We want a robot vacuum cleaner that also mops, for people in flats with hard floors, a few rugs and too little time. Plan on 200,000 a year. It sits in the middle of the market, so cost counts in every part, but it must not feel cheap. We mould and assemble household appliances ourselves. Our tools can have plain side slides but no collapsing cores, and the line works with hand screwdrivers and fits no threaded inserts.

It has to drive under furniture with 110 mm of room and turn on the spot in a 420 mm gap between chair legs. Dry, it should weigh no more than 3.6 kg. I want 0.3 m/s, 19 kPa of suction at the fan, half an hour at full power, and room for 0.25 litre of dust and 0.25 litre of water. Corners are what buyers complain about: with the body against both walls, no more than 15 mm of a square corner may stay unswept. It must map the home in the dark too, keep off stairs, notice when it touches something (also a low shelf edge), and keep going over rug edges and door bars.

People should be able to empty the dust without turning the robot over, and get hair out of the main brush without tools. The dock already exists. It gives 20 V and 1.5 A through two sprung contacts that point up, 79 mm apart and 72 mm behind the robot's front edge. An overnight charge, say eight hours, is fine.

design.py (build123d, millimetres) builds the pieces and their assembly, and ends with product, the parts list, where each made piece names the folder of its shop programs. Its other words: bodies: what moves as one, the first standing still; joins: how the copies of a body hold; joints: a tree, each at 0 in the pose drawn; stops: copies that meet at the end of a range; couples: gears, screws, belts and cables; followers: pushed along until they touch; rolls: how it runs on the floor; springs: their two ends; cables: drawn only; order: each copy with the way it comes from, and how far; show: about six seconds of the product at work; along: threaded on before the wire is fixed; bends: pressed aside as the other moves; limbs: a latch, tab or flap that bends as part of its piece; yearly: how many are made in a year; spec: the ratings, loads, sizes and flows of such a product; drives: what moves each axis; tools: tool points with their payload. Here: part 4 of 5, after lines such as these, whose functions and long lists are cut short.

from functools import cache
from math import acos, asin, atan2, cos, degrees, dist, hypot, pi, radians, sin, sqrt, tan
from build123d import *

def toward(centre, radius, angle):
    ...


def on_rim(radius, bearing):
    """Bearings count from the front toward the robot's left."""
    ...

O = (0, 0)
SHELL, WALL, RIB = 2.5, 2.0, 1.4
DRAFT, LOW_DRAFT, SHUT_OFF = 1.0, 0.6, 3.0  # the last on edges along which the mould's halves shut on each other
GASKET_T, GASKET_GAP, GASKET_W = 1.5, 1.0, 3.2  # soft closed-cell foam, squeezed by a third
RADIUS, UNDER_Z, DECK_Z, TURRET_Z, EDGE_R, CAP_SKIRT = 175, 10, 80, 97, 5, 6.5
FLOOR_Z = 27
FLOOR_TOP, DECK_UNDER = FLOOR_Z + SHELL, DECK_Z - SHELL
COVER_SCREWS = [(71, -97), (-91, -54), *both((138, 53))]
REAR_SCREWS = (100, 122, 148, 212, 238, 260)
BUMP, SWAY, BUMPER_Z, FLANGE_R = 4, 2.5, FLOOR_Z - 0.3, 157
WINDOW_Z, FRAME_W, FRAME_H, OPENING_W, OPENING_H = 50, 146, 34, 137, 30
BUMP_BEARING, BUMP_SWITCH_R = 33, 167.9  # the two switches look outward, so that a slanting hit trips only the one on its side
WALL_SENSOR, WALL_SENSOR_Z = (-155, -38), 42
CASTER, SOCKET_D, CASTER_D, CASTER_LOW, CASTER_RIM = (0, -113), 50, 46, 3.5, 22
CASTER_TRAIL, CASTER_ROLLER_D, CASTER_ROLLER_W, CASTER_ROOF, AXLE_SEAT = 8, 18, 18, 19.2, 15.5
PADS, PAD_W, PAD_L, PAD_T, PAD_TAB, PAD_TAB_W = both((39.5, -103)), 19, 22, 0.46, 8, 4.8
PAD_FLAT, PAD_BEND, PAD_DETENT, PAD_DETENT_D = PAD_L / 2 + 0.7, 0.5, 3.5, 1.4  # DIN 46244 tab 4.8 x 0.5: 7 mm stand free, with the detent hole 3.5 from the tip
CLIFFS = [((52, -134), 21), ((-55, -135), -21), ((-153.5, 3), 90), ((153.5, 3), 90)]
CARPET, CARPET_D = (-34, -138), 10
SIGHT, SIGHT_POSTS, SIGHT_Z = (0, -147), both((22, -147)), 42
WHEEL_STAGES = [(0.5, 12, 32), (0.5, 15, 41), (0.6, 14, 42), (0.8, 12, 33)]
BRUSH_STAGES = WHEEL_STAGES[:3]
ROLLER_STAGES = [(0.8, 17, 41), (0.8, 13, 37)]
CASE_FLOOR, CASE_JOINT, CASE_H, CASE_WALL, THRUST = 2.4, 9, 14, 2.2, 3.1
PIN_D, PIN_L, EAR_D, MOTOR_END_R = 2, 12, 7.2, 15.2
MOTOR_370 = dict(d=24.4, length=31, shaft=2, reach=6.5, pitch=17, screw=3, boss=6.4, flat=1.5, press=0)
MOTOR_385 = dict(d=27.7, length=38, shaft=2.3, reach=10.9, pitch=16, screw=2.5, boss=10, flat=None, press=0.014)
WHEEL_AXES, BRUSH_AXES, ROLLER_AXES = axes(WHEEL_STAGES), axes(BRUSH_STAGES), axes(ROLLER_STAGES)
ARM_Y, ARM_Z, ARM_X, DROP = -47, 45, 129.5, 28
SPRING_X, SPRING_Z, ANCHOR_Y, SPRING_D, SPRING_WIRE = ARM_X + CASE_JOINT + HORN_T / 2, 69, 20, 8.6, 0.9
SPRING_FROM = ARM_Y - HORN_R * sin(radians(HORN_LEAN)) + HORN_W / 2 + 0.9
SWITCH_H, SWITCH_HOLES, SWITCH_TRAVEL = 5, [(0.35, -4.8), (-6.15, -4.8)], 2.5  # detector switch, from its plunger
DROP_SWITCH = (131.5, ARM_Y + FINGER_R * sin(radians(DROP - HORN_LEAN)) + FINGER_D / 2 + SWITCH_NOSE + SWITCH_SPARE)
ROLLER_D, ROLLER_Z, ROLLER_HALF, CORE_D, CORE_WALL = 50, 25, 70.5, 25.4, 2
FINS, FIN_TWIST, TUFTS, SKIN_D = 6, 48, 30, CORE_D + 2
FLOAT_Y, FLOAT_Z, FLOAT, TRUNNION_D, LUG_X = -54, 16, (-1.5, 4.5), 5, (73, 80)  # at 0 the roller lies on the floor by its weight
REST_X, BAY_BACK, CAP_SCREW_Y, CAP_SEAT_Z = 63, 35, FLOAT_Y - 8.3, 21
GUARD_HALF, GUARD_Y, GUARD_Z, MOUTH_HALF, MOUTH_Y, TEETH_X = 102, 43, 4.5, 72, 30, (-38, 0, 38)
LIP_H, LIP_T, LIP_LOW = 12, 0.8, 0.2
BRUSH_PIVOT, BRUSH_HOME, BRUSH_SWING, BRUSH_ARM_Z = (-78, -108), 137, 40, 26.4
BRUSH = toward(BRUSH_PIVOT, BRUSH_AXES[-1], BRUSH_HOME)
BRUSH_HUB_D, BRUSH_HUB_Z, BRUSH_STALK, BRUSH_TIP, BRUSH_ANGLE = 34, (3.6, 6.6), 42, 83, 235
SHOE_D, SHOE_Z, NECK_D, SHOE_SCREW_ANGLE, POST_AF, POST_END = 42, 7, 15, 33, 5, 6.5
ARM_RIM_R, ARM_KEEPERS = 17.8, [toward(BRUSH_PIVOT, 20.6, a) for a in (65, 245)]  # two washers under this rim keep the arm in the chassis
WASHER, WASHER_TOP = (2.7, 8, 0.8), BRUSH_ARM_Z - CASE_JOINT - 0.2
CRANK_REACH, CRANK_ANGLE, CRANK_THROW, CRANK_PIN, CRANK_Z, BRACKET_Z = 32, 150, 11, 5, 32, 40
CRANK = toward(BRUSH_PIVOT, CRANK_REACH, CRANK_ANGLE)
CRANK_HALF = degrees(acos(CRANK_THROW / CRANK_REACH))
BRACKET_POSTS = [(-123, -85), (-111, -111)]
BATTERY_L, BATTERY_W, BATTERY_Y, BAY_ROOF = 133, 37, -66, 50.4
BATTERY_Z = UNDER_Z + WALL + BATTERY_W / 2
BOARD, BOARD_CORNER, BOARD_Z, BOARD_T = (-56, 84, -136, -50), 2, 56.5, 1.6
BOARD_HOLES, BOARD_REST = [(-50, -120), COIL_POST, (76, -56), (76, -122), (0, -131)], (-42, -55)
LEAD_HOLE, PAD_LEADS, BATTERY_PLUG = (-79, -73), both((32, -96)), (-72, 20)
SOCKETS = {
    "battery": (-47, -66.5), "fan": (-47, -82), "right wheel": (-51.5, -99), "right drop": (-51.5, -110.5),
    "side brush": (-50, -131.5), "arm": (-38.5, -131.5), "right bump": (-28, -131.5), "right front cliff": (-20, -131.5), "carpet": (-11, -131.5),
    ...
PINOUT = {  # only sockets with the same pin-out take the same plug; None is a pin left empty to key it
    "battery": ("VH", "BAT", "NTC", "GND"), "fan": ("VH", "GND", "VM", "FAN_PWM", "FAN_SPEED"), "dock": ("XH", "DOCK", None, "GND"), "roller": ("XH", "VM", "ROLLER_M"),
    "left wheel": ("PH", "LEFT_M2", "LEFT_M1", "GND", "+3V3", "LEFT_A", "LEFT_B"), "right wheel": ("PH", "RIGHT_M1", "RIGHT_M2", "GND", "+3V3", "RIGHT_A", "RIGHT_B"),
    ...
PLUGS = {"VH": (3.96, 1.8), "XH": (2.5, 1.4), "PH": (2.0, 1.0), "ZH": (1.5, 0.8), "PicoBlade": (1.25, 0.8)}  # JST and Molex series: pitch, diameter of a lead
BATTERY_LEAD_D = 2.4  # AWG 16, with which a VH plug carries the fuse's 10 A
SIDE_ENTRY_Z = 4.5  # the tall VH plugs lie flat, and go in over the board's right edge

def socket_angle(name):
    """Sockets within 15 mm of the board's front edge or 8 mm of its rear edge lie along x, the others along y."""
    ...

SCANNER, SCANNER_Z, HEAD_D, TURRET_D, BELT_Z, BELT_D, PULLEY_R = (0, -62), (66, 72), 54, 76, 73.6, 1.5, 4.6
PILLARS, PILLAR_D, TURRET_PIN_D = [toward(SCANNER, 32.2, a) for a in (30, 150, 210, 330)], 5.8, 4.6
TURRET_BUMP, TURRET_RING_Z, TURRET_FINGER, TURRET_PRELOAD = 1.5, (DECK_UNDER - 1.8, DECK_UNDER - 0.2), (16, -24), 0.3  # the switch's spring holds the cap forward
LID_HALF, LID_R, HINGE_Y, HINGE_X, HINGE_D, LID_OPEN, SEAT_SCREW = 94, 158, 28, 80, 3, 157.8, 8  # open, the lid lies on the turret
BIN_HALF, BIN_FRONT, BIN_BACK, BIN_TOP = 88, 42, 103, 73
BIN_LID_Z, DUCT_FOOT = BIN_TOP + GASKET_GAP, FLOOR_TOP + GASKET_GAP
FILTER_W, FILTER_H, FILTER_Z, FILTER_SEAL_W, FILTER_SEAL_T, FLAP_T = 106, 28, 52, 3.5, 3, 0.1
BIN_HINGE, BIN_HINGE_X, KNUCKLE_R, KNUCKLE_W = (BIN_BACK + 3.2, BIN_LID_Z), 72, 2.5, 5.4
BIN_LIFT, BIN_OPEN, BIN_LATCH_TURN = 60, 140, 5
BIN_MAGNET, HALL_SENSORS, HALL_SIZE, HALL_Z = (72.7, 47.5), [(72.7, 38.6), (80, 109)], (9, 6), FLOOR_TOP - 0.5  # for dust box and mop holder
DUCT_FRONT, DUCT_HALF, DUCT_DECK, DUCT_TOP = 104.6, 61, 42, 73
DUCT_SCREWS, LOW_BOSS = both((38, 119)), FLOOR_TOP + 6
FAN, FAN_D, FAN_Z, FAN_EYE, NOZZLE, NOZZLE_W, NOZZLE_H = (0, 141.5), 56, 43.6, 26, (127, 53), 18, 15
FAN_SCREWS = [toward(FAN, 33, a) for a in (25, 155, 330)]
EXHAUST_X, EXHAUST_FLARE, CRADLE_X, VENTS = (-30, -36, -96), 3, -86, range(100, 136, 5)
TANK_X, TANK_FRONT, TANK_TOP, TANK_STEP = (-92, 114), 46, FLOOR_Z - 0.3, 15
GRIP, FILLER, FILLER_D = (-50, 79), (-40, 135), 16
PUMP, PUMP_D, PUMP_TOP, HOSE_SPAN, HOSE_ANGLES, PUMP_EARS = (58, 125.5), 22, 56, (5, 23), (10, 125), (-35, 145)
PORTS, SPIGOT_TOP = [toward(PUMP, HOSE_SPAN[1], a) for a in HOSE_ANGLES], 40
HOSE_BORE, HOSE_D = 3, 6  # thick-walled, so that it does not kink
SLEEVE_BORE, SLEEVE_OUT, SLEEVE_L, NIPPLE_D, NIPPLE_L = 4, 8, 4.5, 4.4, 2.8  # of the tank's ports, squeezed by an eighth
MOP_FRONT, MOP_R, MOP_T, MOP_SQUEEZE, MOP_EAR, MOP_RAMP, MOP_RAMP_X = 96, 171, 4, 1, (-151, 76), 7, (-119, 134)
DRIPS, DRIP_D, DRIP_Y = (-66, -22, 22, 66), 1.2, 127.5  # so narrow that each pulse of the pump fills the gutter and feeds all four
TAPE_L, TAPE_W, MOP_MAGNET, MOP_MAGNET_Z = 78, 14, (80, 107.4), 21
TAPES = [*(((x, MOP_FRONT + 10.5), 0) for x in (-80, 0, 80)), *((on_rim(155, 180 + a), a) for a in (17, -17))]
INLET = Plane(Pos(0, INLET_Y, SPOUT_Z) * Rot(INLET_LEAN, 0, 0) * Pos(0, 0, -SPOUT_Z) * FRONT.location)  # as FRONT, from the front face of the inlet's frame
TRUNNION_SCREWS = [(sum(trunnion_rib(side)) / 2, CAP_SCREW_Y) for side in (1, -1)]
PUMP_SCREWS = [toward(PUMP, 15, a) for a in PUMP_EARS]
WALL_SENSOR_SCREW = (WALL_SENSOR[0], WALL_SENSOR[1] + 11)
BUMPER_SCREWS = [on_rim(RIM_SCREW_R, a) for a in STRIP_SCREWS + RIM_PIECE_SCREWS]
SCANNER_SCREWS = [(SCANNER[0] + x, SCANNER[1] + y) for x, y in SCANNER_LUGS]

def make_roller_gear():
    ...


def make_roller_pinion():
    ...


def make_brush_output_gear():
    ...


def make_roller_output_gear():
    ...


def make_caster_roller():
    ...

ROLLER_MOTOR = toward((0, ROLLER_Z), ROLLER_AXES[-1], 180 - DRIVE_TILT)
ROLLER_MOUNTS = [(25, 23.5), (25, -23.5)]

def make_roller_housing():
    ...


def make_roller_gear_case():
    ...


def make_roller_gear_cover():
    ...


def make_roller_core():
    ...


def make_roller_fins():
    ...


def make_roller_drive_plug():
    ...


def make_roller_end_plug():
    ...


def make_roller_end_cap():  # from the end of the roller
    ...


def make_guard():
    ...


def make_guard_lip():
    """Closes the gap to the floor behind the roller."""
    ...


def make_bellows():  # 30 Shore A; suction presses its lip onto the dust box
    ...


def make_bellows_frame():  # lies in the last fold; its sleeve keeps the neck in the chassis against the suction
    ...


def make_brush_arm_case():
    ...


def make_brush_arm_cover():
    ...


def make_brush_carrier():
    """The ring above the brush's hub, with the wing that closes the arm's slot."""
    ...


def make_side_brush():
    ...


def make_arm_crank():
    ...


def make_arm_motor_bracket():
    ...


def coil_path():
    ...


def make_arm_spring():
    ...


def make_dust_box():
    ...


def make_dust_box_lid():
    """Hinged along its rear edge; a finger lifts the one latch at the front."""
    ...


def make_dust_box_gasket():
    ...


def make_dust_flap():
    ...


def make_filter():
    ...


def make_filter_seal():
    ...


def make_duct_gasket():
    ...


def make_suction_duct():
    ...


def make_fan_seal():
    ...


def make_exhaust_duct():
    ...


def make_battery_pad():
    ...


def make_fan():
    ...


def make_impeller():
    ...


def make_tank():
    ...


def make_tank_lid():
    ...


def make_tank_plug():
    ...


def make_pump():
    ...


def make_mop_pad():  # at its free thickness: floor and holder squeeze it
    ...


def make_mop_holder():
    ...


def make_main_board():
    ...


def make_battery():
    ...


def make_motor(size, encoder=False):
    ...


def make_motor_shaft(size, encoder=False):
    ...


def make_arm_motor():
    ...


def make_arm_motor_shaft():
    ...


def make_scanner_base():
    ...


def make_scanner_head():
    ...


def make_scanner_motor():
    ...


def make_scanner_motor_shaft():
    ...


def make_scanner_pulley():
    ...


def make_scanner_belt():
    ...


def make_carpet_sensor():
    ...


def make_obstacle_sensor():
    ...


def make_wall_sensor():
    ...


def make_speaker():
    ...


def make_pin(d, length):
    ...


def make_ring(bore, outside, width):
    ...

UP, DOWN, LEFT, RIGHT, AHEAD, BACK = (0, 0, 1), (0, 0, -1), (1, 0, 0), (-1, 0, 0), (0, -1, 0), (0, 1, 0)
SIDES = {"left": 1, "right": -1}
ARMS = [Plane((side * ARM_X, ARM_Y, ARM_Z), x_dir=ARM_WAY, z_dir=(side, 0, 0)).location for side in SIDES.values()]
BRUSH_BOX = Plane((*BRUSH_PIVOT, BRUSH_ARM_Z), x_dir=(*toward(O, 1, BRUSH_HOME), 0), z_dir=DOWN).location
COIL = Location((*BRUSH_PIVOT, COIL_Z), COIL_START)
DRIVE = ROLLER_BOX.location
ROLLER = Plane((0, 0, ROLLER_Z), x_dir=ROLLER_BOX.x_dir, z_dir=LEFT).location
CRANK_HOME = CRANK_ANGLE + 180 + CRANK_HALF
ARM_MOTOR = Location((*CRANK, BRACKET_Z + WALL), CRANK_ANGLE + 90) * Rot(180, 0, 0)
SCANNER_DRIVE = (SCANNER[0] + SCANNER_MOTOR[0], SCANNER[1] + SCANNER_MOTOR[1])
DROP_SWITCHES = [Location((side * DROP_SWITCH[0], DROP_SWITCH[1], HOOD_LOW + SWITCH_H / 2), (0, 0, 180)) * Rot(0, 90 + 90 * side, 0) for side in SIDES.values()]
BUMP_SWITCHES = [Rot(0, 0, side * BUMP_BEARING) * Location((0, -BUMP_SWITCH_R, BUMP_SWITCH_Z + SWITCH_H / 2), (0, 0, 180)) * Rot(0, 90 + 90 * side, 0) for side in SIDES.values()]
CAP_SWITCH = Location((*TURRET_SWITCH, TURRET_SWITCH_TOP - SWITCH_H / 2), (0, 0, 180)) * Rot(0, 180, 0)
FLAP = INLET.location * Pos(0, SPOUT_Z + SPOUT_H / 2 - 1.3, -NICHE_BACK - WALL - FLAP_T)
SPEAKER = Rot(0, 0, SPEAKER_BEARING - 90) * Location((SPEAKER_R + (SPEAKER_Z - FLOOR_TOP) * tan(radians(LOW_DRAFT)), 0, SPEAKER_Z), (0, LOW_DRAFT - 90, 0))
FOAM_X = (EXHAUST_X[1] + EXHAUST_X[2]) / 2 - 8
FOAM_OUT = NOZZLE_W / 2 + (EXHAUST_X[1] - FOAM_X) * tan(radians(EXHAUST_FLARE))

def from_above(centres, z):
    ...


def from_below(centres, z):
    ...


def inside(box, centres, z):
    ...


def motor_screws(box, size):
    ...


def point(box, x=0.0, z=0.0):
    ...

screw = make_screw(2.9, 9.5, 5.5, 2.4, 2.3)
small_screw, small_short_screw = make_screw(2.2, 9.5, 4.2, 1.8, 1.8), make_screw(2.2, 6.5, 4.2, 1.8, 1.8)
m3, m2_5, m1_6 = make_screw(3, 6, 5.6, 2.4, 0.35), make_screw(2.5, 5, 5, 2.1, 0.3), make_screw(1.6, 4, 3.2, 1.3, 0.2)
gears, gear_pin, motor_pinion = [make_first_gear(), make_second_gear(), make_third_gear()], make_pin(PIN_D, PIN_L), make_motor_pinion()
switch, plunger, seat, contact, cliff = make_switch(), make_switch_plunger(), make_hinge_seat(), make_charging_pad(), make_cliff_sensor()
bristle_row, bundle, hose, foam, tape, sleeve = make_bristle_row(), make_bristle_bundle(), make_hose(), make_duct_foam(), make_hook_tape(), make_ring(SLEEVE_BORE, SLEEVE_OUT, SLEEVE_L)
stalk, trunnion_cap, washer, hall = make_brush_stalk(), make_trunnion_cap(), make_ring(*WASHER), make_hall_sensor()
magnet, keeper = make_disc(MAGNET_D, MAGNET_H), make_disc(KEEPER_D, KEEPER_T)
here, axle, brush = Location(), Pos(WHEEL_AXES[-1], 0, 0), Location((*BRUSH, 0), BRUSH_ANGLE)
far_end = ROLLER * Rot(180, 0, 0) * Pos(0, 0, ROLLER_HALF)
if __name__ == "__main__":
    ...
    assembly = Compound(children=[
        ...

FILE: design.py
        Location((0, CASTER[1] + CASTER_TRAIL, CASTER_ROLLER_D / 2), (0, 90, 0)) * make_caster_roller(),  # Caster roller-1
        Location((-15, CASTER[1] + CASTER_TRAIL, CASTER_ROLLER_D / 2), (0, 90, 0)) * make_pin(3, 30),  # Caster axle-1
        here * make_roller_housing(),  # Roller housing-1
        *[Pos(x, 0) * trunnion_cap for x, _ in TRUNNION_SCREWS],  # Trunnion cap
        *[place * small_short_screw for place in from_below(TRUNNION_SCREWS, CAP_SEAT_Z - WALL)],  # Trunnion screw
        DRIVE * make_roller_gear_case(),  # Roller gear case-1
        DRIVE * make_roller_gear_cover(),  # Roller gear cover-1
        *[place * screw for place in inside(DRIVE, ROLLER_MOUNTS, CASE_FLOOR)],  # Roller gearbox screw
        DRIVE * make_motor(MOTOR_385),  # Roller motor-1
        DRIVE * make_motor_shaft(MOTOR_385),  # Roller motor shaft-1
        *[place * m2_5 for place in motor_screws(DRIVE, MOTOR_385)],  # Roller motor screw
        DRIVE * make_roller_pinion(),  # Roller pinion-1
        DRIVE * Pos(ROLLER_AXES[1], 0, 0) * make_roller_gear(),  # Roller gear-1
        DRIVE * Pos(ROLLER_AXES[2], 0, 0) * make_roller_output_gear(),  # Roller output gear-1
        DRIVE * Pos(ROLLER_AXES[2], 0, CASE_FLOOR - 5) * make_ring(15.3, 21, 5),  # Drive bearing outer ring-1
        DRIVE * Pos(ROLLER_AXES[2], 0, CASE_FLOOR - 5) * make_ring(12, 14.9, 5),  # Drive bearing inner ring-1
        ROLLER * make_roller_core(),  # Roller core-1
        ROLLER * make_roller_fins(),  # Roller fins-1
        *[ROLLER * Rot(0, 0, 360 * (k + 0.5) / FINS) * bristle_row for k in range(FINS)],  # Bristle row
        ROLLER * Pos(0, 0, ROLLER_HALF) * make_roller_drive_plug(),  # Roller drive plug-1
        far_end * make_roller_end_plug(),  # Roller end plug-1
        far_end * Pos(0, 0, 2.5) * make_ring(6, 9, 4),  # End bearing outer ring-1
        far_end * Pos(0, 0, 2.5) * make_ring(4, 5.6, 4),  # End bearing inner ring-1
        Location((-ROLLER_HALF, 0, ROLLER_Z), (0, -90, 0)) * make_roller_end_cap(),  # Roller end cap-1
        here * make_guard(),  # Guard-1
        Location((0, MOUTH_Y + (LIP_LOW + LIP_H / 2) * tan(radians(LOW_DRAFT)), LIP_LOW + LIP_H / 2), (90 - LOW_DRAFT, 0, 0)) * make_guard_lip(),  # Guard lip-1
        here * make_bellows(),  # Bellows-1
        INLET.location * make_bellows_frame(),  # Bellows frame-1
        BRUSH_BOX * make_brush_arm_case(),  # Brush arm case-1
        BRUSH_BOX * make_brush_arm_cover(),  # Brush arm cover-1
        *[place * washer for place in from_below(ARM_KEEPERS, WASHER_TOP)],  # Arm washer
        *[place * small_short_screw for place in from_below(ARM_KEEPERS, WASHER_TOP - WASHER[2])],  # Arm washer screw
        BRUSH_BOX * make_motor(MOTOR_370),  # Side brush motor-1
        BRUSH_BOX * make_motor_shaft(MOTOR_370),  # Side brush motor shaft-1
        BRUSH_BOX * Pos(BRUSH_AXES[-1], 0, 0) * make_brush_output_gear(),  # Brush output gear-1
        BRUSH_BOX * Pos(BRUSH_AXES[-1], 0, CASE_H - CASE_FLOOR) * make_ring(6.08, 9, 4),  # Brush bush-1
        here * make_brush_carrier(),  # Brush carrier-1
        from_below([toward(BRUSH_PIVOT, BRUSH_AXES[-1], BRUSH_HOME + SHOE_SCREW_ANGLE)], SHOE_Z + 1.6)[0] * small_short_screw,  # Carrier screw-1
        brush * make_side_brush(),  # Side brush-1
        *[brush * Rot(0, 0, angle) * stalk for angle in range(0, 360, 120)],  # Brush stalk
        *[brush * Rot(0, 0, angle) * bundle for angle in range(0, 360, 120)],  # Bristle bundle
        from_below([BRUSH], BRUSH_HUB_Z[0] + 1.7)[0] * small_screw,  # Side brush screw-1
        COIL * make_arm_spring(),  # Arm spring-1
        here * make_arm_motor_bracket(),  # Arm motor bracket-1
        *[place * screw for place in from_above(BRACKET_POSTS, BRACKET_Z + WALL)],  # Bracket screw
        ARM_MOTOR * make_arm_motor(),  # Arm gearmotor-1
        Location((*CRANK, BRACKET_Z + WALL), CRANK_HOME + 180) * Rot(180, 0, 0) * make_arm_motor_shaft(),  # Arm gearmotor shaft-1
        *[place * m1_6 for place in from_below([toward(CRANK, 4.5, CRANK_ANGLE + s * 90) for s in (1, -1)], BRACKET_Z)],  # Arm motor screw
        Location((*CRANK, CRANK_Z), CRANK_HOME) * make_arm_crank(),  # Arm crank-1
        Pos(*SCANNER) * make_scanner_base(),  # Scanner base-1
        Pos(*SCANNER) * make_scanner_head(),  # Scanner head-1
        Pos(*SCANNER_DRIVE) * make_scanner_motor(),  # Scanner motor-1
        Pos(*SCANNER_DRIVE) * make_scanner_motor_shaft(),  # Scanner motor shaft-1
        Pos(*SCANNER_DRIVE, BELT_Z) * make_scanner_pulley(),  # Scanner pulley-1
        Pos(*SCANNER) * make_scanner_belt(),  # Scanner belt-1
        *[place * screw for place in from_below(SCANNER_SCREWS, SCANNER_Z[1] - 3)],  # Scanner screw
        here * make_dust_box(),  # Dust box-1
        here * make_dust_box_lid(),  # Dust box lid-1
        *[Location((side * BIN_HINGE_X - PIN_L / 2, *BIN_HINGE), (0, 90, 0)) * gear_pin for side in SIDES.values()],  # Hinge pin
        Pos(*BIN_MAGNET, FLOOR_TOP + 0.1) * magnet,  # Dust box magnet-1
        Pos(0, 0, BIN_LID_Z - GASKET_T) * make_dust_box_gasket(),  # Dust box gasket-1
        FLAP * make_dust_flap(),  # Dust flap-1
        here * make_filter(),  # Filter-1
        Location((0, DUCT_FRONT + (FILTER_Z - DUCT_FOOT) * tan(radians(LOW_DRAFT)), FILTER_Z), (90 - LOW_DRAFT, 0, 0)) * make_filter_seal(),  # Filter seal-1
        here * make_suction_duct(),  # Suction duct-1
        Pos(0, 0, FLOOR_TOP) * make_duct_gasket(),  # Duct gasket-1
        *[place * screw for place in from_above(DUCT_SCREWS, LOW_BOSS + WALL)],  # Duct screw
        Pos(*FAN, DUCT_DECK) * make_fan_seal(),  # Fan seal-1
        here * make_fan(),  # Fan-1
        Pos(*FAN, FAN_Z) * make_impeller(),  # Fan impeller-1
        *[place * screw for place in from_above(FAN_SCREWS, FAN_Z + WALL)],  # Fan screw
        here * make_exhaust_duct(),  # Exhaust duct-1
        *[Location((FOAM_X, NOZZLE[0] + s * FOAM_OUT, NOZZLE[1]), -s * EXHAUST_FLARE) * Rot(90 * s, 0, 0) * foam for s in (1, -1)],  # Duct foam
        here * make_tank(),  # Tank-1
        here * make_tank_lid(),  # Tank lid-1
        Pos(*FILLER, TANK_TOP - WALL) * make_tank_plug(),  # Tank plug-1
        *[Pos(*at, TANK_TOP - SLEEVE_L) * sleeve for at in PORTS],  # Port seal
        here * make_pump(),  # Pump-1
        *[place * screw for place in from_above(PUMP_SCREWS, LOW_BOSS + WALL)],  # Pump screw
        *[Location(PUMP, angle) * hose for angle in HOSE_ANGLES],  # Hose
        here * make_mop_holder(),  # Mop holder-1
        Pos(*MOP_MAGNET, MOP_MAGNET_Z) * magnet,  # Mop magnet-1
        *[Location(at, angle) * tape for at, angle in TAPES],  # Hook tape
        here * make_mop_pad(),  # Mop pad-1
        Pos(0, 0, BOARD_Z) * make_main_board(),  # Main board-1
        *[place * screw for place in from_above(BOARD_HOLES, BOARD_Z + BOARD_T)],  # Board screw
        Pos(0, BATTERY_Y, BATTERY_Z) * make_battery(),  # Battery-1
        Pos(0, BATTERY_Y, BAY_ROOF - 2) * make_battery_pad(),  # Battery pad-1
        *[Location(at, angle) * cliff for at, angle in CLIFFS],  # Cliff sensor
        Pos(*CARPET) * make_carpet_sensor(),  # Carpet sensor-1
        *[place * hall for place in from_above(HALL_SENSORS, HALL_Z)],  # Hall sensor
        here * make_obstacle_sensor(),  # Obstacle sensor-1
        here * make_wall_sensor(),  # Wall sensor-1
        *[place * screw for place in from_above(SIGHT_POSTS, SIGHT_Z + 2.5) + from_above([WALL_SENSOR_SCREW], WALL_SENSOR_Z + WALL)],  # Sensor screw
        SPEAKER * make_speaker(),  # Speaker-1
    ])


# ---------------------------------------------------------------- product


def copies(name, *numbers):
    return [f"{name}-{n}" for n in numbers]


def first(name, count, start=1):
    return copies(name, *range(start, start + count))


def put(names, way=None, travel=30, **more):
    return {"put": names if isinstance(names, list) else [names], **({"from": list(way), "travel": travel} if way else {}), **more}


def against(way):
    return [-v for v in way]


def hinge(name, on, at, axis, **more):
    return {"name": name, "type": "hinge", "on": on, "moves": name, "at": list(at), "axis": list(axis), **more}


def slide(name, on, at, axis, travel, **more):
    return {"name": name, "type": "slide", "on": on, "moves": name, "at": list(at), "axis": list(axis), "range": travel, **more}


def motor_holes(size, pitch):
    return [{"male": False, "d": size["screw"], "pitch": pitch, "from": [0, s * size["pitch"] / 2, 0], "to": [0, s * size["pitch"] / 2, -4]} for s in (1, -1)]


def ratio(stages):
    return stages[0][2] / stages[0][1] * ratio(stages[1:]) if stages else 1


DARK, WHITE, BLACK, GREY, NATURAL = "#3a3a3c plastic", "#f4f4f2 plastic", "#1c1c1e plastic", "#c4c5c7 plastic", "#ece8da plastic"
MADE = {
    "Chassis": ("ABS", DARK), "Bottom cover": ("ABS", DARK), "Top cover": ("ABS", WHITE), "Rear rim": ("ABS", "#dcdde0 plastic"),
    "Lid": ("ABS", WHITE), "Hinge seat": ("acetal (POM)", WHITE), "Turret cap": ("PC-ABS", WHITE), "Turret ring": ("acetal (POM)", BLACK), "Keypad": ("silicone", GREY),
    "Bumper": ("ABS", WHITE), "Bumper strip": ("ABS", "#dcdde0 plastic"), "Rim piece": ("ABS", "#b0b0b0 plastic"),
    "Window frame": ("ABS", DARK), "Window pane": ("PC", "#55555f plastic"),
    "Bumper spring": ("stainless spring steel 301", "stainless steel"), "Charging pad": ("brass C260", "#4a4a4d nickel"),
    "Wheel gear case": ("PC-ABS", BLACK), "Left gear cover": ("PC-ABS", BLACK), "Right gear cover": ("PC-ABS", BLACK),
    "Motor pinion": ("acetal (POM)", NATURAL), "First gear": ("acetal (POM)", NATURAL), "Second gear": ("PA6", NATURAL),
    "Third gear": ("acetal (POM)", NATURAL), "Wheel axle gear": ("PA6", NATURAL), "Wheel hub": ("ABS", BLACK), "Tyre": ("TPE", "#2b2b2d rubber"),
    "Left wheel hood": ("ABS", BLACK), "Right wheel hood": ("ABS", BLACK), "Wheel spring": ("spring steel", "steel"),
    "Caster body": ("acetal (POM)", BLACK), "Caster stem": ("cold-heading steel C10C", "zinc steel"), "Caster roller": ("acetal (POM)", BLACK),
    "Roller housing": ("ABS", BLACK), "Trunnion cap": ("acetal (POM)", BLACK), "Roller gear case": ("PC-ABS", BLACK), "Roller gear cover": ("PC-ABS", BLACK),
    "Roller pinion": ("brass C360", "brass"), "Roller gear": ("acetal (POM)", NATURAL), "Roller output gear": ("PA6", NATURAL),
    "Roller core": ("ABS", BLACK), "Roller fins": ("TPU", "#d8923f plastic"), "Roller drive plug": ("ABS", BLACK),
    "Roller end plug": ("ABS", BLACK), "Roller end cap": ("acetal (POM)", BLACK), "Guard": ("ABS", DARK), "Bellows": ("silicone", "black rubber"), "Bellows frame": ("ABS", BLACK),
    "Brush arm case": ("PC-ABS", BLACK), "Brush arm cover": ("PC-ABS", BLACK), "Brush output gear": ("acetal (POM)", NATURAL),
    "Brush carrier": ("ABS", DARK), "Side brush": ("PA6", DARK), "Brush stalk": ("TPU", DARK), "Arm spring": ("spring steel", "steel"),
    "Arm motor bracket": ("ABS", BLACK), "Arm crank": ("acetal (POM)", NATURAL), "Scanner pulley": ("acetal (POM)", "#e0502a plastic"),
    "Dust box": ("ABS", "clear"), "Dust box lid": ("ABS", "clear"), "Dust flap": ("PET", "clear"), "Filter seal": ("foam", "black foam"),
    "Suction duct": ("ABS", BLACK), "Fan seal": ("silicone", "black rubber"), "Exhaust duct": ("ABS", BLACK), "Duct foam": ("foam", "black foam"),
    "Tank": ("ABS", DARK), "Tank lid": ("ABS", DARK), "Tank plug": ("silicone", GREY), "Mop holder": ("ABS", "#9b9a96 plastic"),
    "Mop pad": ("fabric", "#a3a19c fabric"), "Main board": ("FR4", "green"), "Battery pad": ("foam", "black foam"),
    "Guard lip": ("rubber", "black rubber"), "Dust box gasket": ("foam", "black foam"), "Duct gasket": ("foam", "black foam"),
}
pieces = {name: {"folder": name.lower().replace(" ", "_"), "material": material, "finish": finish} for name, (material, finish) in MADE.items()}
for name in ("Bumper spring", "Dust flap", "Arm spring", "Bellows"):
    pieces[name]["flexible"] = True
STANDARD = {
    "TAPPING 2.9x9.5": ("Bottom cover screw", "Top cover screw", "Wheel screw", "Hood screw", "Roller gearbox screw", "Bracket screw", "Scanner screw", "Fan screw", "Board screw", "Sensor screw", "Spring screw", "Duct screw", "Pump screw"),
    "TAPPING 2.2x9.5": ("Rear rim screw", "Turret screw", "Bumper screw", "Switch screw", "Gearbox screw", "Side brush screw"),
    "TAPPING 2.2x6.5": ("Hinge screw", "Carrier screw", "Trunnion screw", "Arm washer screw"),
    # the three machine screws have a nylon locking patch
    "ISO7045 M3x6": ("Motor screw",), "ISO7045 M2.5x5": ("Roller motor screw",), "ISO7045 M1.6x4": ("Arm motor screw",),
    "ISO2338 2x12": ("Gear pin",), "ORING 3.2x0.8": ("Caster ring",), "MAGNET 5x3": ("Lid magnet", "Dust box magnet", "Mop magnet"),
    "BEARING 688": ("Wheel bearing outer ring", "Wheel bearing inner ring"),
    "BEARING 6801": ("Drive bearing outer ring", "Drive bearing inner ring"),
    "BEARING 684": ("End bearing outer ring", "End bearing inner ring"),
}
pieces |= {name: {"bought": part} for part, names in STANDARD.items() for name in names}
UNITS = {
    "DC motor 370, 12 V 6 W 5600 rpm, with magnetic encoder and suppression capacitors": {"Wheel motor": ("steel", "steel", 53), "Wheel motor shaft": ("steel", "steel", 3)},
    "DC motor 370, 12 V 3 W 5000 rpm, with suppression capacitors": {"Side brush motor": ("steel", "steel", 49), "Side brush motor shaft": ("steel", "steel", 0.9)},
    "DC motor 385, 14.4 V 14 W 9000 rpm, with suppression capacitors": {"Roller motor": ("steel", "steel", 82), "Roller motor shaft": ("steel", "steel", 1.6)},
    "N20 gear motor 12 V 1 W, 298:1, with magnetic encoder and suppression capacitor": {"Arm gearmotor": ("steel", "steel", 11), "Arm gearmotor shaft": ("steel", "steel", 1)},
    "DC motor 300, 5 V 0.3 W 1500 rpm, with suppression capacitor": {"Scanner motor": ("steel", "steel", 21), "Scanner motor shaft": ("steel", "steel", 0.4)},
    "laser distance scanner, 5 V, with optical encoder, ball bearing and inductive supply": {"Scanner base": ("ABS", BLACK, 70), "Scanner head": ("ABS", "#e0502a plastic", 75)},
    "brushless motor with suction fan, 14.4 V 75 W, 19 kPa, with sensorless driver and speed output": {"Fan": ("PA6-GF30", BLACK, 150), "Fan impeller": ("PA6-GF30", BLACK, 30)},
    "detector microswitch with 0.35 N return spring, trips at 0.8 of 2.5 mm travel, 30 V 0.1 A": {"Microswitch": ("PBT-GF30", BLACK, 0.6), "Microswitch plunger": ("acetal (POM)", "#c0281e plastic", 0.1)},
    "round polyurethane belt 1.5 mm": {"Scanner belt": ("rubber", "#e0502a rubber", 0.4)},
    "sintered bronze bush 6 x 9 x 4": {"Brush bush": ("sintered bronze", "bronze", 1)},
    "steel pin 3 x 30, knurled at one end": {"Caster axle": ("steel", "steel", 1.7)},
    "steel pin 2 x 12, knurled at one end": {"Hinge pin": ("steel", "steel", 0.3)},
    "large washer DIN 9021 M2.5, 2.7 x 8 x 0.8": {"Arm washer": ("steel", "zinc steel", 0.3)},
    "self-adhesive steel disc 8 x 0.8, zinc plated": {"Lid keeper": ("steel", "zinc steel", 0.3)},
    "silicone sleeve 4 x 8 x 4.5": {"Port seal": ("silicone", "clear", 0.2)},
    "tufted nylon bristle strip": {"Bristle row": ("PA6", "#2c2a22 plastic", 2.5)},
    "nylon bristle bundle, set 10 degrees down": {"Bristle bundle": ("PA6", "#9c9ca0 plastic", 0.5)},
    "pleated filter with mesh and rubber-edged flange, 106 x 28 x 11": {"Filter": ("PP", "#e8e8e0 plastic", 14)},
    "peristaltic pump 5 V 0.8 W": {"Pump": ("ABS", GREY, 32)},
    f"silicone hose {HOSE_BORE} x {HOSE_D}": {"Hose": ("silicone", "clear", 1.5)},
    "self-adhesive hook tape 14 mm": {"Hook tape": ("PA6", GREY, 0.4)},
    "lithium-ion battery pack 14.4 V 5.2 Ah, eight 18650 cells, with protection board, fuse and thermistor": {"Battery": ("ABS", "#e85a20 plastic", 400)},
    "infrared cliff sensor 3.3 V": {"Cliff sensor": ("PC", BLACK, 2)},
    "ultrasonic carpet sensor 3.3 V, in a rubber sleeve": {"Carpet sensor": ("ABS", BLACK, 3)},
    "line laser obstacle sensor with dock receivers, 5 V": {"Obstacle sensor": ("ABS", BLACK, 18)},
    "infrared wall sensor 3.3 V": {"Wall sensor": ("PC", BLACK, 2)},
    "Hall switch sensor 3.3 V, either pole, 2 mT": {"Hall sensor": ("PC", BLACK, 0.4)},
    "loudspeaker 28 mm, 8 ohm 1 W, with adhesive gasket": {"Speaker": ("steel", "steel", 8)},
}
pieces |= {name: {"bought": unit, "material": m, "finish": f, "grams": g} for unit, parts in UNITS.items() for name, (m, f, g) in parts.items()}
pieces["Wheel motor"]["threads"] = pieces["Side brush motor"]["threads"] = motor_holes(MOTOR_370, 0.5)
pieces["Roller motor"]["threads"] = motor_holes(MOTOR_385, 0.45)
pieces["Arm gearmotor"]["threads"] = [{"male": False, "d": 1.6, "pitch": 0.35, "from": [x, 0, 0], "to": [x, 0, -3]} for x in (4.5, -4.5)]
pieces["Hose"]["tube"] = HOSE_D
pieces["Bristle bundle"]["flexible"] = True

bodies = {
    "frame": ["Chassis-1"],
    "bumper": ["Bumper-1", "Bumper strip-1", "Rim piece-1", "Window frame-1", "Window pane-1", *first("Bumper screw", len(BUMPER_SCREWS))],
    "turret": ["Turret cap-1", "Turret ring-1", *first("Turret screw", len(PILLARS))],
    "turret switch": ["Microswitch plunger-5"],
    "lid": ["Lid-1", *first("Lid keeper", 2)],
    "dust box": ["Dust box-1", "Dust flap-1", "Filter-1", "Dust box magnet-1", *first("Hinge pin", 2)],
    "dust box lid": ["Dust box lid-1", "Dust box gasket-1"],
    "mop pad": ["Mop pad-1"],
    "caster swivel": ["Caster body-1", "Caster stem-1", "Caster ring-1", "Caster axle-1"],
    "caster roller": ["Caster roller-1"],
    "roller float": ["Roller housing-1", "Roller gear case-1", "Roller gear cover-1", "Roller motor-1", "Drive bearing outer ring-1", "End bearing outer ring-1", "Roller end cap-1", "Guard-1", "Guard lip-1", "Gear pin-9", *first("Gearbox screw", 4, 10), *first("Roller gearbox screw", 2), *first("Roller motor screw", 2)],
    "roller": ["Roller output gear-1", "Drive bearing inner ring-1", "End bearing inner ring-1", "Roller core-1", "Roller fins-1", "Roller drive plug-1", "Roller end plug-1", *first("Bristle row", FINS)],
    "roller gear": ["Roller gear-1"],
    "roller motor": ["Roller motor shaft-1", "Roller pinion-1"],
    "brush arm": ["Brush arm case-1", "Brush arm cover-1", "Side brush motor-1", "Brush bush-1", "Brush carrier-1", "Carrier screw-1", *first("Gear pin", 2, 7), *first("Gearbox screw", 3, 7), *first("Motor screw", 2, 5)],
    "side brush": ["Brush output gear-1", "Side brush-1", "Side brush screw-1", *first("Brush stalk", 3), *first("Bristle bundle", 3)],
    "brush gear 2": ["Second gear-3"],
    "brush gear 1": ["First gear-3"],
    "brush motor": ["Side brush motor shaft-1", "Motor pinion-3"],
    "arm crank": ["Arm crank-1", "Arm gearmotor shaft-1"],
    "scanner": ["Scanner head-1"],
    "scanner motor": ["Scanner motor shaft-1", "Scanner pulley-1"],
    "fan": ["Fan impeller-1"],
}

joints = [
    slide("bumper", "frame", (0, -RADIUS, WINDOW_Z), BACK, [0, BUMP]),  # its way in a head-on hit; it floats, and a hit on a flank moves it aslant
    slide("turret", "frame", (*SCANNER, DECK_Z), BACK, [0, TURRET_BUMP]),
    slide("turret switch", "frame", CAP_SWITCH.position, BACK, [0, SWITCH_TRAVEL - TURRET_PRELOAD]),
    hinge("lid", "frame", (0, HINGE_Y, DECK_UNDER), LEFT, range=[0, LID_OPEN], holds_by="hand"),  # two magnets keep it shut, and its weight keeps it open
    slide("dust box", "frame", (0, (BIN_FRONT + BIN_BACK) / 2, FLOOR_TOP), UP, [0, BIN_LIFT], comes_out=True, after={"lid": LID_OPEN}, holds_by=["Dust box-1", "Filter seal-1"]),
    hinge("dust box lid", "dust box", (0, *BIN_HINGE), RIGHT, range=[0, BIN_OPEN], after={"lid": LID_OPEN, "dust box": BIN_LIFT, "dust box latch": BIN_LATCH_TURN}, holds_by=["Dust box lid-1", "Dust box-1"]),
    slide("mop pad", "frame", (0, DRIP_Y, MOP_T), DOWN, [0, 20], loose=True),  # it clings to the hook tape, and is peeled off
    hinge("caster swivel", "frame", (*CASTER, FLOOR_Z), UP),
    hinge("caster roller", "caster swivel", (0, CASTER[1] + CASTER_TRAIL, CASTER_ROLLER_D / 2), LEFT),
    hinge("roller float", "frame", (0, FLOAT_Y, FLOAT_Z), LEFT, range=list(FLOAT), holds_by="load", lifted=True),  # the floor carries it; it drops below 0 over a hollow
    hinge("brush arm", "frame", (*BRUSH_PIVOT, FLOOR_Z), UP, range=[0, BRUSH_SWING]),  # its sleeve and all gears are greased
    hinge("arm crank", "frame", (*CRANK, CRANK_Z), DOWN, range=[0, round(2 * CRANK_HALF)]),
    hinge("scanner", "frame", (*SCANNER, BELT_Z), UP),
    hinge("scanner motor", "frame", (*SCANNER_DRIVE, BELT_Z), UP),
    hinge("fan", "frame", (*FAN, FAN_Z + 19), DOWN),
]
couples = [{"follows": "scanner motor", "drive": "scanner", "between": ["Scanner pulley-1", "Scanner head-1"], "belt": "Scanner belt-1"}]
stops = [
    {"joint": "bumper", "at": 0, "between": ["Bumper strip-1", "Chassis-1"]}, {"joint": "bumper", "at": BUMP, "between": ["Bumper-1", "Chassis-1"]},
    {"joint": "lid", "at": 0, "between": ["Lid-1", "Top cover-1"]}, {"joint": "lid", "at": LID_OPEN, "between": ["Lid-1", "Turret cap-1"]},
    *({"joint": "roller float", "at": end, "between": ["Roller housing-1", "Chassis-1"]} for end in FLOAT),
    *({"joint": "turret", "at": end, "between": ["Turret ring-1", "Top cover-1"]} for end in (0, TURRET_BUMP)),
    {"joint": "dust box", "at": 0, "between": ["Dust box-1", "Chassis-1"]}, {"joint": "dust box lid", "at": BIN_OPEN, "between": ["Dust box lid-1", "Dust box-1"]},
]
followers = [{"joint": "brush arm", "between": ["Brush arm case-1", "Arm crank-1"], "toward": 1}, {"joint": "turret switch", "between": ["Microswitch plunger-5", "Turret ring-1"], "toward": -1}]
coil = coil_path().moved(COIL)
springs = [{"copy": "Arm spring-1", "from": ["frame", list(coil @ 1)], "to": ["brush arm", list(coil @ 0)]}]
joins = [
    ["Window frame-1", "Bumper-1", "weld"], ["Window pane-1", "Window frame-1", "glue"], ["Keypad-1", "Top cover-1", "press"],
    ["Caster stem-1", "Caster body-1", "press"], ["Caster axle-1", "Caster body-1", "press"], ["Caster ring-1", "Caster stem-1", "snap"],
    ["Roller fins-1", "Roller core-1", "overmould"], ["Roller drive plug-1", "Roller core-1", "glue"], ["Roller end plug-1", "Roller core-1", "glue"],
    ["End bearing inner ring-1", "Roller end plug-1", "press"], ["End bearing outer ring-1", "Roller end cap-1", "press"],
    ["Drive bearing outer ring-1", "Roller gear case-1", "press"], ["Drive bearing inner ring-1", "Roller output gear-1", "press"],
    ["Guard-1", "Roller housing-1", "snap"], ["Bellows-1", "Chassis-1", "snap"], ["Bellows frame-1", "Bellows-1", "press"], ["Brush bush-1", "Brush arm cover-1", "press"], ["Arm crank-1", "Arm gearmotor shaft-1", "press"],
    ["Scanner motor-1", "Scanner base-1", "press"], ["Scanner pulley-1", "Scanner motor shaft-1", "press"],
    ["Dust box magnet-1", "Dust box-1", "glue"], ["Dust flap-1", "Dust box-1", "glue"], ["Filter-1", "Dust box-1", "press"], ["Filter seal-1", "Suction duct-1", "glue"], ["Exhaust duct-1", "Fan-1", "press"],
    ["Tank lid-1", "Tank-1", "weld"], ["Tank plug-1", "Tank lid-1", "press"], ["Tank-1", "Chassis-1", "snap"], ["Mop holder-1", "Tank-1", "snap"],
    ["Guard lip-1", "Guard-1", "glue"], ["Dust box gasket-1", "Dust box lid-1", "glue"], ["Duct gasket-1", "Chassis-1", "glue"],
    ["Battery pad-1", "Chassis-1", "glue"], ["Carpet sensor-1", "Chassis-1", "glue"], ["Speaker-1", "Chassis-1", "glue"], ["Mop magnet-1", "Mop holder-1", "glue"],
    *([row, "Roller fins-1", "glue"] for row in first("Bristle row", FINS)),
    *(join for n in (1, 2, 3) for join in ([f"Brush stalk-{n}", f"Bristle bundle-{n}", "overmould"], [f"Brush stalk-{n}", "Side brush-1", "press"])),
    *([sensor, "Chassis-1", "glue"] for sensor in first("Cliff sensor", 4) + first("Hall sensor", 2)),
    *([tape, "Mop holder-1", "glue"] for tape in first("Hook tape", len(TAPES))),
    *(join for n in (1, 2) for join in ([f"Lid magnet-{n}", "Top cover-1", "glue"], [f"Lid keeper-{n}", "Lid-1", "glue"], [f"Hinge pin-{n}", "Dust box-1", "press"])),
    *(join for n in (1, 2) for join in ([f"Charging pad-{n}", "Bottom cover-1", "glue"], [f"Port seal-{n}", "Tank lid-1", "press"], [f"Duct foam-{n}", "Exhaust duct-1", "glue"], [f"Hose-{n}", "Pump-1", "press"], [f"Hose-{n}", "Chassis-1", "press"])),
]
order = []


def gear_train(box, xs, stages, on, names, wheels):
    """Hinges and meshes of one gearbox, from the motor to the output."""
    axis = list((box * Pos(0, 0, 1)).position - box.position)
    joints.extend(hinge(name, on, point(box, x, CASE_H / 2), axis) for name, x in zip(names, xs))
    for k in reversed(range(len(stages))):
        couples.append({"follows": names[k], "drive": names[k + 1], "ratio": -stages[k][2] / stages[k][1], "between": [wheels[k], wheels[k + 1]]})
    return axis


def gearbox_steps(axis, case, motor, screws, pinion_copy, pins):
    joins.extend([[pinion_copy, motor[1], "press"], *([pin, case, "press"] for pin in pins)])
    return [put(case), put(motor, against(axis), 45), put(screws, axis), put(pinion_copy, axis), put(pins, axis)]


for n, (name, side) in enumerate(SIDES.items(), 1):
    arm, box, case, cover, hood = f"{name} arm", ARMS[n - 1], f"Wheel gear case-{n}", f"{name.title()} gear cover-1", f"{name.title()} wheel hood-1"
    train = [f"{name} motor", f"{name} gear 1", f"{name} gear 2", f"{name} gear 3", f"{name} wheel"]
    wheels = [f"{piece}-{n}" for piece in ("Motor pinion", "First gear", "Second gear", "Third gear", "Wheel axle gear")]
    pins, case_screws, face_screws = first("Gear pin", 3, 3 * n - 2), first("Gearbox screw", 3, 3 * n - 2), first("Motor screw", 2, 2 * n - 1)
    motor, rings = [f"Wheel motor-{n}", f"Wheel motor shaft-{n}"], [f"Wheel bearing outer ring-{n}", f"Wheel bearing inner ring-{n}"]
    bodies |= {joint: [wheel] for joint, wheel in zip(train, wheels)}
    bodies |= {arm: [case, cover, motor[0], rings[0], *pins, *case_screws, *face_screws], f"{name} drop switch": [f"Microswitch plunger-{n}"], f"{name} bump switch": [f"Microswitch plunger-{n + 2}"]}
    bodies[train[0]].append(motor[1])
    bodies[train[-1]] += [rings[1], f"Wheel hub-{n}", f"Tyre-{n}", f"Wheel screw-{n}"]
    joints.append(hinge(arm, "frame", (side * ARM_X, ARM_Y, ARM_Z), RIGHT, range=[0, DROP], lifted=True))
    joints.append(slide(f"{name} drop switch", "frame", DROP_SWITCHES[n - 1].position, BACK, [0, SWITCH_TRAVEL]))
    joints.append(slide(f"{name} bump switch", "frame", BUMP_SWITCHES[n - 1].position, (*on_rim(-1, side * BUMP_BEARING), 0), [0, SWITCH_TRAVEL]))
    followers += [{"joint": f"{name} drop switch", "between": [f"Microswitch plunger-{n}", cover], "toward": -1}, {"joint": f"{name} bump switch", "between": [f"Microswitch plunger-{n + 2}", "Bumper-1"], "toward": -1}]
    stops += [{"joint": arm, "at": end, "between": [cover, hood]} for end in (0, DROP)]
    springs.append({"copy": f"Wheel spring-{n}", "from": [arm, [side * SPRING_X, SPRING_FROM, SPRING_Z]], "to": ["frame", [side * SPRING_X, ANCHOR_Y, SPRING_Z]]})
    joins += [[rings[0], case, "press"], [rings[1], wheels[-1], "press"], [f"Tyre-{n}", f"Wheel hub-{n}", "overmould"]]
    out = gear_train(box, WHEEL_AXES, WHEEL_STAGES, arm, train, wheels)
    order += [
        {"group": f"{name} wheel", "steps": [put(f"Wheel hub-{n}"), put(f"Tyre-{n}", in_place="poured")]},  # injected round the hub
        {"group": f"{name} wheel module", "steps": [*gearbox_steps(out, case, motor, face_screws, wheels[0], pins), put(rings, out), put([wheels[1], wheels[3]], out), put(wheels[2], out), put(wheels[4], out, 40), put(cover, out), put(case_screws, out), put(f"@{name} wheel", against(out)), put(f"Wheel screw-{n}", against(out))]},
    ]
brush_wheels, roller_wheels = ["Motor pinion-3", "First gear-3", "Second gear-3", "Brush output gear-1"], ["Roller pinion-1", "Roller gear-1", "Roller output gear-1"]
gear_train(BRUSH_BOX, BRUSH_AXES, BRUSH_STAGES, "brush arm", ["brush motor", "brush gear 1", "brush gear 2", "side brush"], brush_wheels)
gear_train(DRIVE, ROLLER_AXES, ROLLER_STAGES, "roller float", ["roller motor", "roller gear", "roller"], roller_wheels)
switches = lambda way, *ns: [put([f"Microswitch-{n}", f"Microswitch plunger-{n}"], way) for n in ns] + [put([c for n in ns for c in first("Switch screw", 2, 2 * n - 1)], way)]
order += [
    {"group": "brush arm cover", "steps": [put("Brush arm cover-1"), put("Brush bush-1", UP)]},
    {"group": "brush arm", "steps": [*gearbox_steps(DOWN, "Brush arm case-1", ["Side brush motor-1", "Side brush motor shaft-1"], first("Motor screw", 2, 5), brush_wheels[0], first("Gear pin", 2, 7)), put(brush_wheels[1::2], DOWN), put(brush_wheels[2], DOWN), put("@brush arm cover", DOWN), put(first("Gearbox screw", 3, 7), DOWN)]},
    {"group": "arm drive", "steps": [put("Arm motor bracket-1"), put(["Arm gearmotor-1", "Arm gearmotor shaft-1"], UP), put(first("Arm motor screw", 2), DOWN), put("Arm crank-1", DOWN)]},
    *({"group": f"stalk {k + 1}", "steps": [put(f"Brush stalk-{k + 1}"), put(f"Bristle bundle-{k + 1}", (*toward(O, 1, BRUSH_ANGLE + 120 * k), 0))]} for k in range(3)),
    {"group": "side brush", "steps": [put("Side brush-1"), *(put(f"@stalk {n}", UP) for n in (1, 2, 3))]},
    {"group": "roller gearbox", "steps": [*gearbox_steps(LEFT, "Roller gear case-1", ["Roller motor-1", "Roller motor shaft-1"], first("Roller motor screw", 2), roller_wheels[0], ["Gear pin-9"]), put(["Drive bearing outer ring-1", "Drive bearing inner ring-1"], LEFT), put(roller_wheels[2], LEFT), put(roller_wheels[1], LEFT), put("Roller gear cover-1", LEFT), put(first("Gearbox screw", 4, 10), LEFT)]},
    {"group": "roller module", "steps": [put("Roller housing-1"), put("@roller gearbox", LEFT, 60), put(first("Roller gearbox screw", 2), LEFT)]},
    {"group": "end cap", "steps": [put("Roller end cap-1"), put(["End bearing outer ring-1", "End bearing inner ring-1"], LEFT)]},
    {"group": "roller", "steps": [put("Roller core-1"), put("Roller fins-1", in_place="poured"), *(put(row, (ROLLER * Pos(*toward(O, 1, 360 * (k + 0.5) / FINS + FIN_TWIST / 2))).position - ROLLER.position) for k, row in enumerate(first("Bristle row", FINS))), put("Roller drive plug-1", LEFT), put("Roller end plug-1", RIGHT), put("@end cap", RIGHT)]},  # the fins are injected round the core
    {"group": "caster", "steps": [put("Caster body-1"), put("Caster stem-1", DOWN, 45), put("Caster ring-1", UP), put("Caster roller-1", DOWN), put("Caster axle-1", LEFT, 45)]},
    {"group": "exhaust", "steps": [put("Exhaust duct-1"), put(first("Duct foam", 2), RIGHT, 50)]},
    {"group": "fan", "steps": [put(["Fan-1", "Fan impeller-1"]), put("@exhaust", RIGHT)]},
    {"group": "suction duct", "steps": [put("Suction duct-1"), put("Filter seal-1", AHEAD), put("Fan seal-1", UP)]},
    {"group": "scanner", "steps": [put(["Scanner base-1", "Scanner head-1"]), put(["Scanner motor-1", "Scanner motor shaft-1"], DOWN), put("Scanner pulley-1", UP), put("Scanner belt-1", in_place="wound")]},  # the endless belt is stretched on
    {"group": "lid", "steps": [put("Lid-1"), put(first("Lid keeper", 2), DOWN), put("Hinge seat-1", LEFT), put("Hinge seat-2", RIGHT)]},
    {"group": "top cover", "steps": [put("Top cover-1"), put(["Turret cap-1", *first("Lid magnet", 2)], UP), put("Turret ring-1", DOWN), put(first("Turret screw", 4), DOWN), *switches(DOWN, 5), put("@scanner", DOWN, 45), put(first("Scanner screw", 4), DOWN), put("Keypad-1", DOWN)]},
    {"group": "window", "steps": [put("Window frame-1"), put("Window pane-1", BACK)]},
    {"group": "bumper", "steps": [put("Bumper-1"), put("@window", AHEAD)]},
    {"group": "bottom cover", "steps": [put("Bottom cover-1"), put(first("Charging pad", 2), DOWN)]},
    {"group": "tank", "steps": [put("Tank-1"), put("Tank lid-1", UP), put([*first("Port seal", 2), "Tank plug-1"], UP)]},
    {"group": "guard", "steps": [put("Guard-1"), put("Guard lip-1", path=[[0, -3, 0], [0, 0, 30]])]},
    {"group": "dust box lid", "steps": [put("Dust box lid-1"), put("Dust box gasket-1", DOWN)]},
    {"group": "mop", "steps": [put("Mop holder-1"), put("Mop magnet-1", UP), put(first("Hook tape", len(TAPES)), DOWN), put("Mop pad-1", DOWN)]},
    {"group": "dust box", "steps": [put("Dust box-1"), put("Dust box magnet-1", DOWN), put("Dust flap-1", path=[[0, 5, 0], [0, 0, 50]]), put("Filter-1", path=[[0, -5, 0], [0, 0, 50]]), put("@dust box lid", UP), put("Hinge pin-1", LEFT), put("Hinge pin-2", RIGHT)]},
    put("Chassis-1"), put("Bumper spring-1", UP, 50), put("Spring screw-1", UP, 50),
    put([*first("Cliff sensor", 4), *first("Hall sensor", 2), "Carpet sensor-1", "Speaker-1", "Obstacle sensor-1", "Wall sensor-1"], UP, 50), put(first("Sensor screw", 3), UP), *switches(UP, 3, 4),
    put("@left wheel module", UP, 90), put("@right wheel module", UP, 90), put(["Left wheel hood-1", "Right wheel hood-1"], UP, 50), put(first("Hood screw", 6), UP, 40),
    put(first("Wheel spring", 2), UP), *switches(UP, 1, 2),
    put("@brush arm", DOWN, 60), put(first("Arm washer", 2), DOWN), put(first("Arm washer screw", 2), DOWN),
    put("Arm spring-1", UP, 45), put("@arm drive", UP, 50), put(first("Bracket screw", 2), UP, 40),
    put("Bellows-1", path=[[0, 32, 0], [0, 0, 50]]), put("Bellows frame-1", path=[[0, -32, 0], [0, 0, 50]]),
    put("@roller module", path=[[0, -3, 0], [0, 0, -8.5], [0, 3, 0], [0, 0, -80]]), put(first("Trunnion cap", 2), DOWN), put(first("Trunnion screw", 2), DOWN),
    put("Duct gasket-1", UP, 50), put("@suction duct", UP, 50), put(first("Duct screw", 2), UP, 45), put("@fan", UP, 45), put(first("Fan screw", 3), UP, 40),
    put("Pump-1", UP, 50), put(first("Pump screw", 2), UP, 45), put(first("Hose", 2), UP, 45),
    put("Main board-1", UP), put(first("Board screw", len(BOARD_HOLES)), UP),
    put("@top cover", UP, 70), put(first("Top cover screw", 2), DOWN, 70), put("Rear rim-1", DOWN), put(first("Rear rim screw", len(REAR_SCREWS)), DOWN),
    put("@bumper", path=[[0, 0, 3], [0, -190, 0]]), put(["Bumper strip-1", "Rim piece-1"], DOWN), put(first("Bumper screw", len(BUMPER_SCREWS)), DOWN),
    put("Battery pad-1", DOWN, 55), put("Battery-1", DOWN, 55), put("@bottom cover", DOWN), put(first("Bottom cover screw", len(COVER_SCREWS)), DOWN),
    put("Brush carrier-1", DOWN), put("Carrier screw-1", DOWN), put("@roller", path=[[-6.6, 0, 0], [0, 0, -60]]), put("@guard", DOWN), put("@side brush", DOWN), put("Side brush screw-1", DOWN),
    put("@caster", DOWN, 45), put("@tank", DOWN), put("@mop", DOWN, 40), put("@dust box", UP, BIN_LIFT), put("@lid", UP), put(first("Hinge screw", 2), UP),
]


def lead_colour(signal):
    return "black" if signal == "GND" or signal.endswith(("_M", "2")) else "red" if signal in ("BAT", "VM", "DOCK", "+5V", "+5V_LASER", "+3V3") or signal.endswith("1") else "yellow"


def cable(socket, *points, only=None, lead_d=None):
    """A bundle with one lead for each pin in use: from a part, along points that are fast on the frame unless they name a body, into its socket."""
    series, *pins = PINOUT[socket]
    signals = [signal for signal in pins if signal]
    (pitch, usual_d), count, seat = PLUGS[series], len(signals), BOARD_Z + BOARD_T
    d = lead_d or usual_d
    entry, ends = (LEFT, [Vector(-14, 0, seat + SIDE_ENTRY_Z), Vector(3, 0, seat + SIDE_ENTRY_Z)]) if series == "VH" else (DOWN, [Vector(0, 0, seat + 9), Vector(0, 0, seat + 1)])
    way = [p if isinstance(p[0], str) else ("frame", *p) for p in points]
    spots = [Vector(p[1:]) for p in way] + [Vector(SOCKETS[socket]) + end for end in ends]
    headings = [((b - a).normalized() if b != a else Vector()) + (c - b).normalized() for a, b, c in zip([spots[0], *spots], spots, spots[1:])]
    leads = []
    for k, signal in enumerate(signals):
        if only in (None, signal):
            in_bundle = toward(O, 0 if only else d / 2 / sin(pi / count), 360 * k / count)
            across = [Plane(spot, x_dir=heading.cross(Vector(0.3, 0.2, 1)), z_dir=heading) for spot, heading in zip(spots, headings)]
            through = [[p[0], [round(v, 1) for v in plane.from_local_coords(in_bundle)], [round(v, 2) for v in plane.z_dir]] for p, plane in zip(way, across)]
            pin = Vector(toward(SOCKETS[socket], pitch * (pins.index(signal) - (len(pins) - 1) / 2), socket_angle(socket)))
            leads.append({"d": d, "finish": f"{lead_colour(signal)} plastic", "through": through + [["frame", list(pin + end), list(entry)] for end in ends]})
    return leads


def service_loop(socket, z):
    """A spare length behind the scanner: the top cover can be held 120 mm up while its plugs go in."""
    x, y = SOCKETS[socket]
    return (-34, 2, z), (-26, 18, z), (-6, 22, z), (14, 17, z), (24, 0, z), (24, -22, 64.5), (27, -42, 63.5), (x - 17, y + 7, 63.5), (x - 9, y - 3, 67), (x - 4, y - 2, 72)


def pad_loop(side):
    """From a charging pad's tab, in a spare loop under the floor: the bottom cover comes 70 mm off with its plugs on."""
    x, y = PADS[0]
    return [(side * u, v, z) for u, v, z in ((x, y + PAD_FLAT + 0.7, 16.5), (47, -91, 20), (56, -99, 22), (56, -113, 23), (46, -121, 23), (35, -117, 22.5), (32, -105, 21.5), (*PAD_LEADS[0], 28))]


# Rails: the pack, 14.4 V, through a 10 A fuse and the main switch to VM, 9 A; 5 V 2 A from the step-down converter, and from it, switched, the lasers' 5 V;
#   3.3 V 0.5 A for controller and sensors, and 3.3 V 0.5 A for the computer, each from its regulator;
#   dock, 20 V 1.5 A from the charging pads through a 2 A fuse to the charger, which gives VM, and through the main switch the pack, 1 A up to 16.8 V.
# Main switch: the middle key or the dock turns it on, and the controller holds it on. Off, the pack gives some microamperes.
# Motors: fan on VM 5.2 A with its own driver (speed command and pulse); left wheel, right wheel (limited to 0.7 A, or 0.6 N m) and arm on DRV8871 bridges,
#   their encoders in the same cables; side brush on a DRV8870 (limited to 0.44 A, with a shunt that shows a jam);
#   roller (3 A, with a shunt) on a low-side switch from VM; pump and scanner motor on such from 5 V.
# Sensors: scanner (read by the computer) and obstacle sensor on the lasers' 5 V and serial ports; four cliff sensors, wall and carpet sensors and the Hall sensors of dust box and mop on 3.3 V;
#   two bump switches, two drop switches and the turret's switch on pulled-up inputs. The speaker has its amplifier. Each cable bears the name of its socket.
# Stop: on a key, or when it is lifted (a dropped wheel, and no floor under the cliff sensors), the controller takes all drivers' inputs low.
#   A long press or a watchdog reset opens the main switch, and so cuts all drives.
cables = [
    *cable("battery", (-BATTERY_L / 2 - 5.8, *BATTERY_PLUG), (-76.5, -72.5, 23), (*LEAD_HOLE, 31), (-78.5, -70, 50), (-73, -67, 60.5), lead_d=BATTERY_LEAD_D),
    *cable("fan", (-18.5, FAN[1], 68), (-45, 145, 69), (-82, 134, 71), (-96, 108, 67.5), (-96, 60, 62), (-96, 0, 63), (-92, -45, 67), (-86, -72, 68), (-74, -81.5, 63.5)),
    *cable("pump", (66, 118, 50), (82, 113, 54), (95, 103, 58), (96, 60, 62), (96, 0, 63), (94, -55, 67), (91, -85, 70), (85, -96, 71.5)),
    *cable("left wheel", ("left arm", 97, ARM_Y, ARM_Z + 10), ("left arm", 91, ARM_Y - 3, ARM_Z + 13), (92, -62, 63), (90, -72, 70), (84, -76.5, 72)),
    *cable("right wheel", ("right arm", -97, ARM_Y, ARM_Z + 10), ("right arm", -90, ARM_Y - 4, ARM_Z + 13), (-86, -66, 59), (-81, -84, 59), (-71, -92, 66), (-58, -98, 72)),
    *cable("roller", ("roller float", 35, ROLLER_MOTOR[0] + 5, ROLLER_MOTOR[1] - 6), ("roller float", 26, -26, 56), (25, -37, 58), (34, -45, 60), (50, -45.5, 68), (61, -50, 72)),
    *cable("side brush", ("brush arm", *toward(BRUSH_PIVOT, 8, BRUSH_HOME + 180), 59), ("brush arm", -73, -114, 66), (-68, -124, 70), (-55, -130.5, 71.5)),
    *cable("arm", (CRANK[0] + 5, CRANK[1] - 3, 68), (-94, -104, 68), (-80, -128, 66), (-58, -139, 69), (-44, -135, 72)),
    *cable("scanner", (-3, -31, 69), (-8, -18, 68), (-24, -9, 67), *service_loop("scanner", 67)),
    *cable("scanner motor", (-38, -24, 60), (-37, -12, 62), *service_loop("scanner motor", 64)),
    *cable("turret", point(CAP_SWITCH * Pos(0, -6.3, 0), -3), (8, -8, 71), (-14, -11, 71), (-28, -8, 70.5), *service_loop("turret", 70)),
    *cable("dust box", (*HALL_SENSORS[0], HALL_Z + 2.5), (73, 38, 42), (78, 32, 55), (92, 20, 66), (98, -10, 68), (99, -55, 71), (93, -80, 73), (79, -88, 73.5)),
    *cable("mop", (*HALL_SENSORS[1], HALL_Z + 2.5), (80.5, 110.5, 42), (88, 111, 51), (94, 100, 54), (94, 60, 57), (93.5, 0, 58.5), (93.5, -30, 68), (89, -70, 74), (87, -88, 74), (78, -97, 74)),
    *cable("obstacle", (10, SIGHT[1], WINDOW_Z + 6.5), (10, SIGHT[1] + 1, 65), (10, -138, 71)),
    *cable("speaker", point(SPEAKER, 0, 5.5), (108, 94, 57), (99.5, 70, 60), (99, 0, 60), (97, -55, 66), (94, -92, 69), (86, -105, 71)),
    *cable("carpet", (*CARPET, 31.5), (-32, -138.7, 42), (-22, -138.8, 54), (-15, -139, 64), (-12, -136, 70)),
    *cable("left front cliff", (*CLIFFS[0][0], 31.5), (50, -136, 42), (38, -140, 56), (33, -140, 65), (30.5, -136, 70)),
    *cable("right front cliff", (*CLIFFS[1][0], 31.5), (-52, -136, 42), (-36, -140, 56), (-25, -140, 65), (-21, -136, 70)),
    *cable("left cliff", (*CLIFFS[3][0], 31.5), (153.5, 0, 42), (153, -20, 58), (151, -54, 67), (143, -70, 68), (115, -85, 69), (86, -90, 71)),
    *cable("right cliff", (*CLIFFS[2][0], 31.5), (-153.5, 0, 44), (-153, -20, 60), (-151, -54, 68), (-143, -70, 68), (-122, -98, 66), (-98, -120, 66), (-60, -125, 72), (-37, -124, 72.5)),
    *cable("wall", (*WALL_SENSOR, WALL_SENSOR_Z + 9.5), (-154, -42, 60), (-152, -56, 70), (-143, -72, 70), (-122, -100, 68), (-98, -122, 68), (-60, -122, 70), (-46, -124, 71)),
    *cable("left bump", point(BUMP_SWITCHES[0] * Pos(0, -6.3, 0), -3), (83, -130, 39), (89, -124, 50), (89, -129, 65), (79, -131.5, 71)),
    *cable("right bump", point(BUMP_SWITCHES[1] * Pos(0, -6.3, 0), -3), (-80, -131, 38), (-68, -129, 50), (-61, -128, 64), (-50, -127.5, 72), (-34, -129, 72)),
    *cable("left drop", (DROP_SWITCH[0] - 6, DROP_SWITCH[1] + 6.3, 66.5), (120, -30.2, 67), (112, -40, 68), (100, -60, 71), (85, -65.5, 71.5)),
    *cable("right drop", (6 - DROP_SWITCH[0], DROP_SWITCH[1] + 6.3, 66.5), (-120, -30.2, 67), (-112, -42, 68), (-103, -70, 70), (-85, -89, 71), (-58, -108, 72)),
    *cable("dock", *pad_loop(1), (30, -104, 41), (26, -128, 48), (23, -139, 56), (21, -139.5, 66), (20, -136, 71), only="DOCK"),
    *cable("dock", *pad_loop(-1), (-27, -101, 42), (10, -122, 48), (18, -138.5, 55), (18.5, -139.5, 66), (19, -136, 71), only="GND"),
]
product = {
    "name": "Robot vacuum cleaner with laser scanner and mop",
    "yearly": 200000,
    "pieces": pieces,
    "bodies": bodies,
    "joins": joins,
    "joints": joints,
    "stops": stops,
    "couples": couples,
    "followers": followers,
    "springs": springs,
    # the bellows' cuff is bonded to the spout with silicone adhesive, and its folds bend
    "bends": [["Bumper spring-1", "Bumper-1"], ["Bellows-1", "Roller housing-1"], ["Bellows-1", "Dust box-1"], *([bundle, piece] for bundle in first("Bristle bundle", 3) for piece in ("Tyre-2", "Wheel gear case-2", "Right gear cover-1"))],
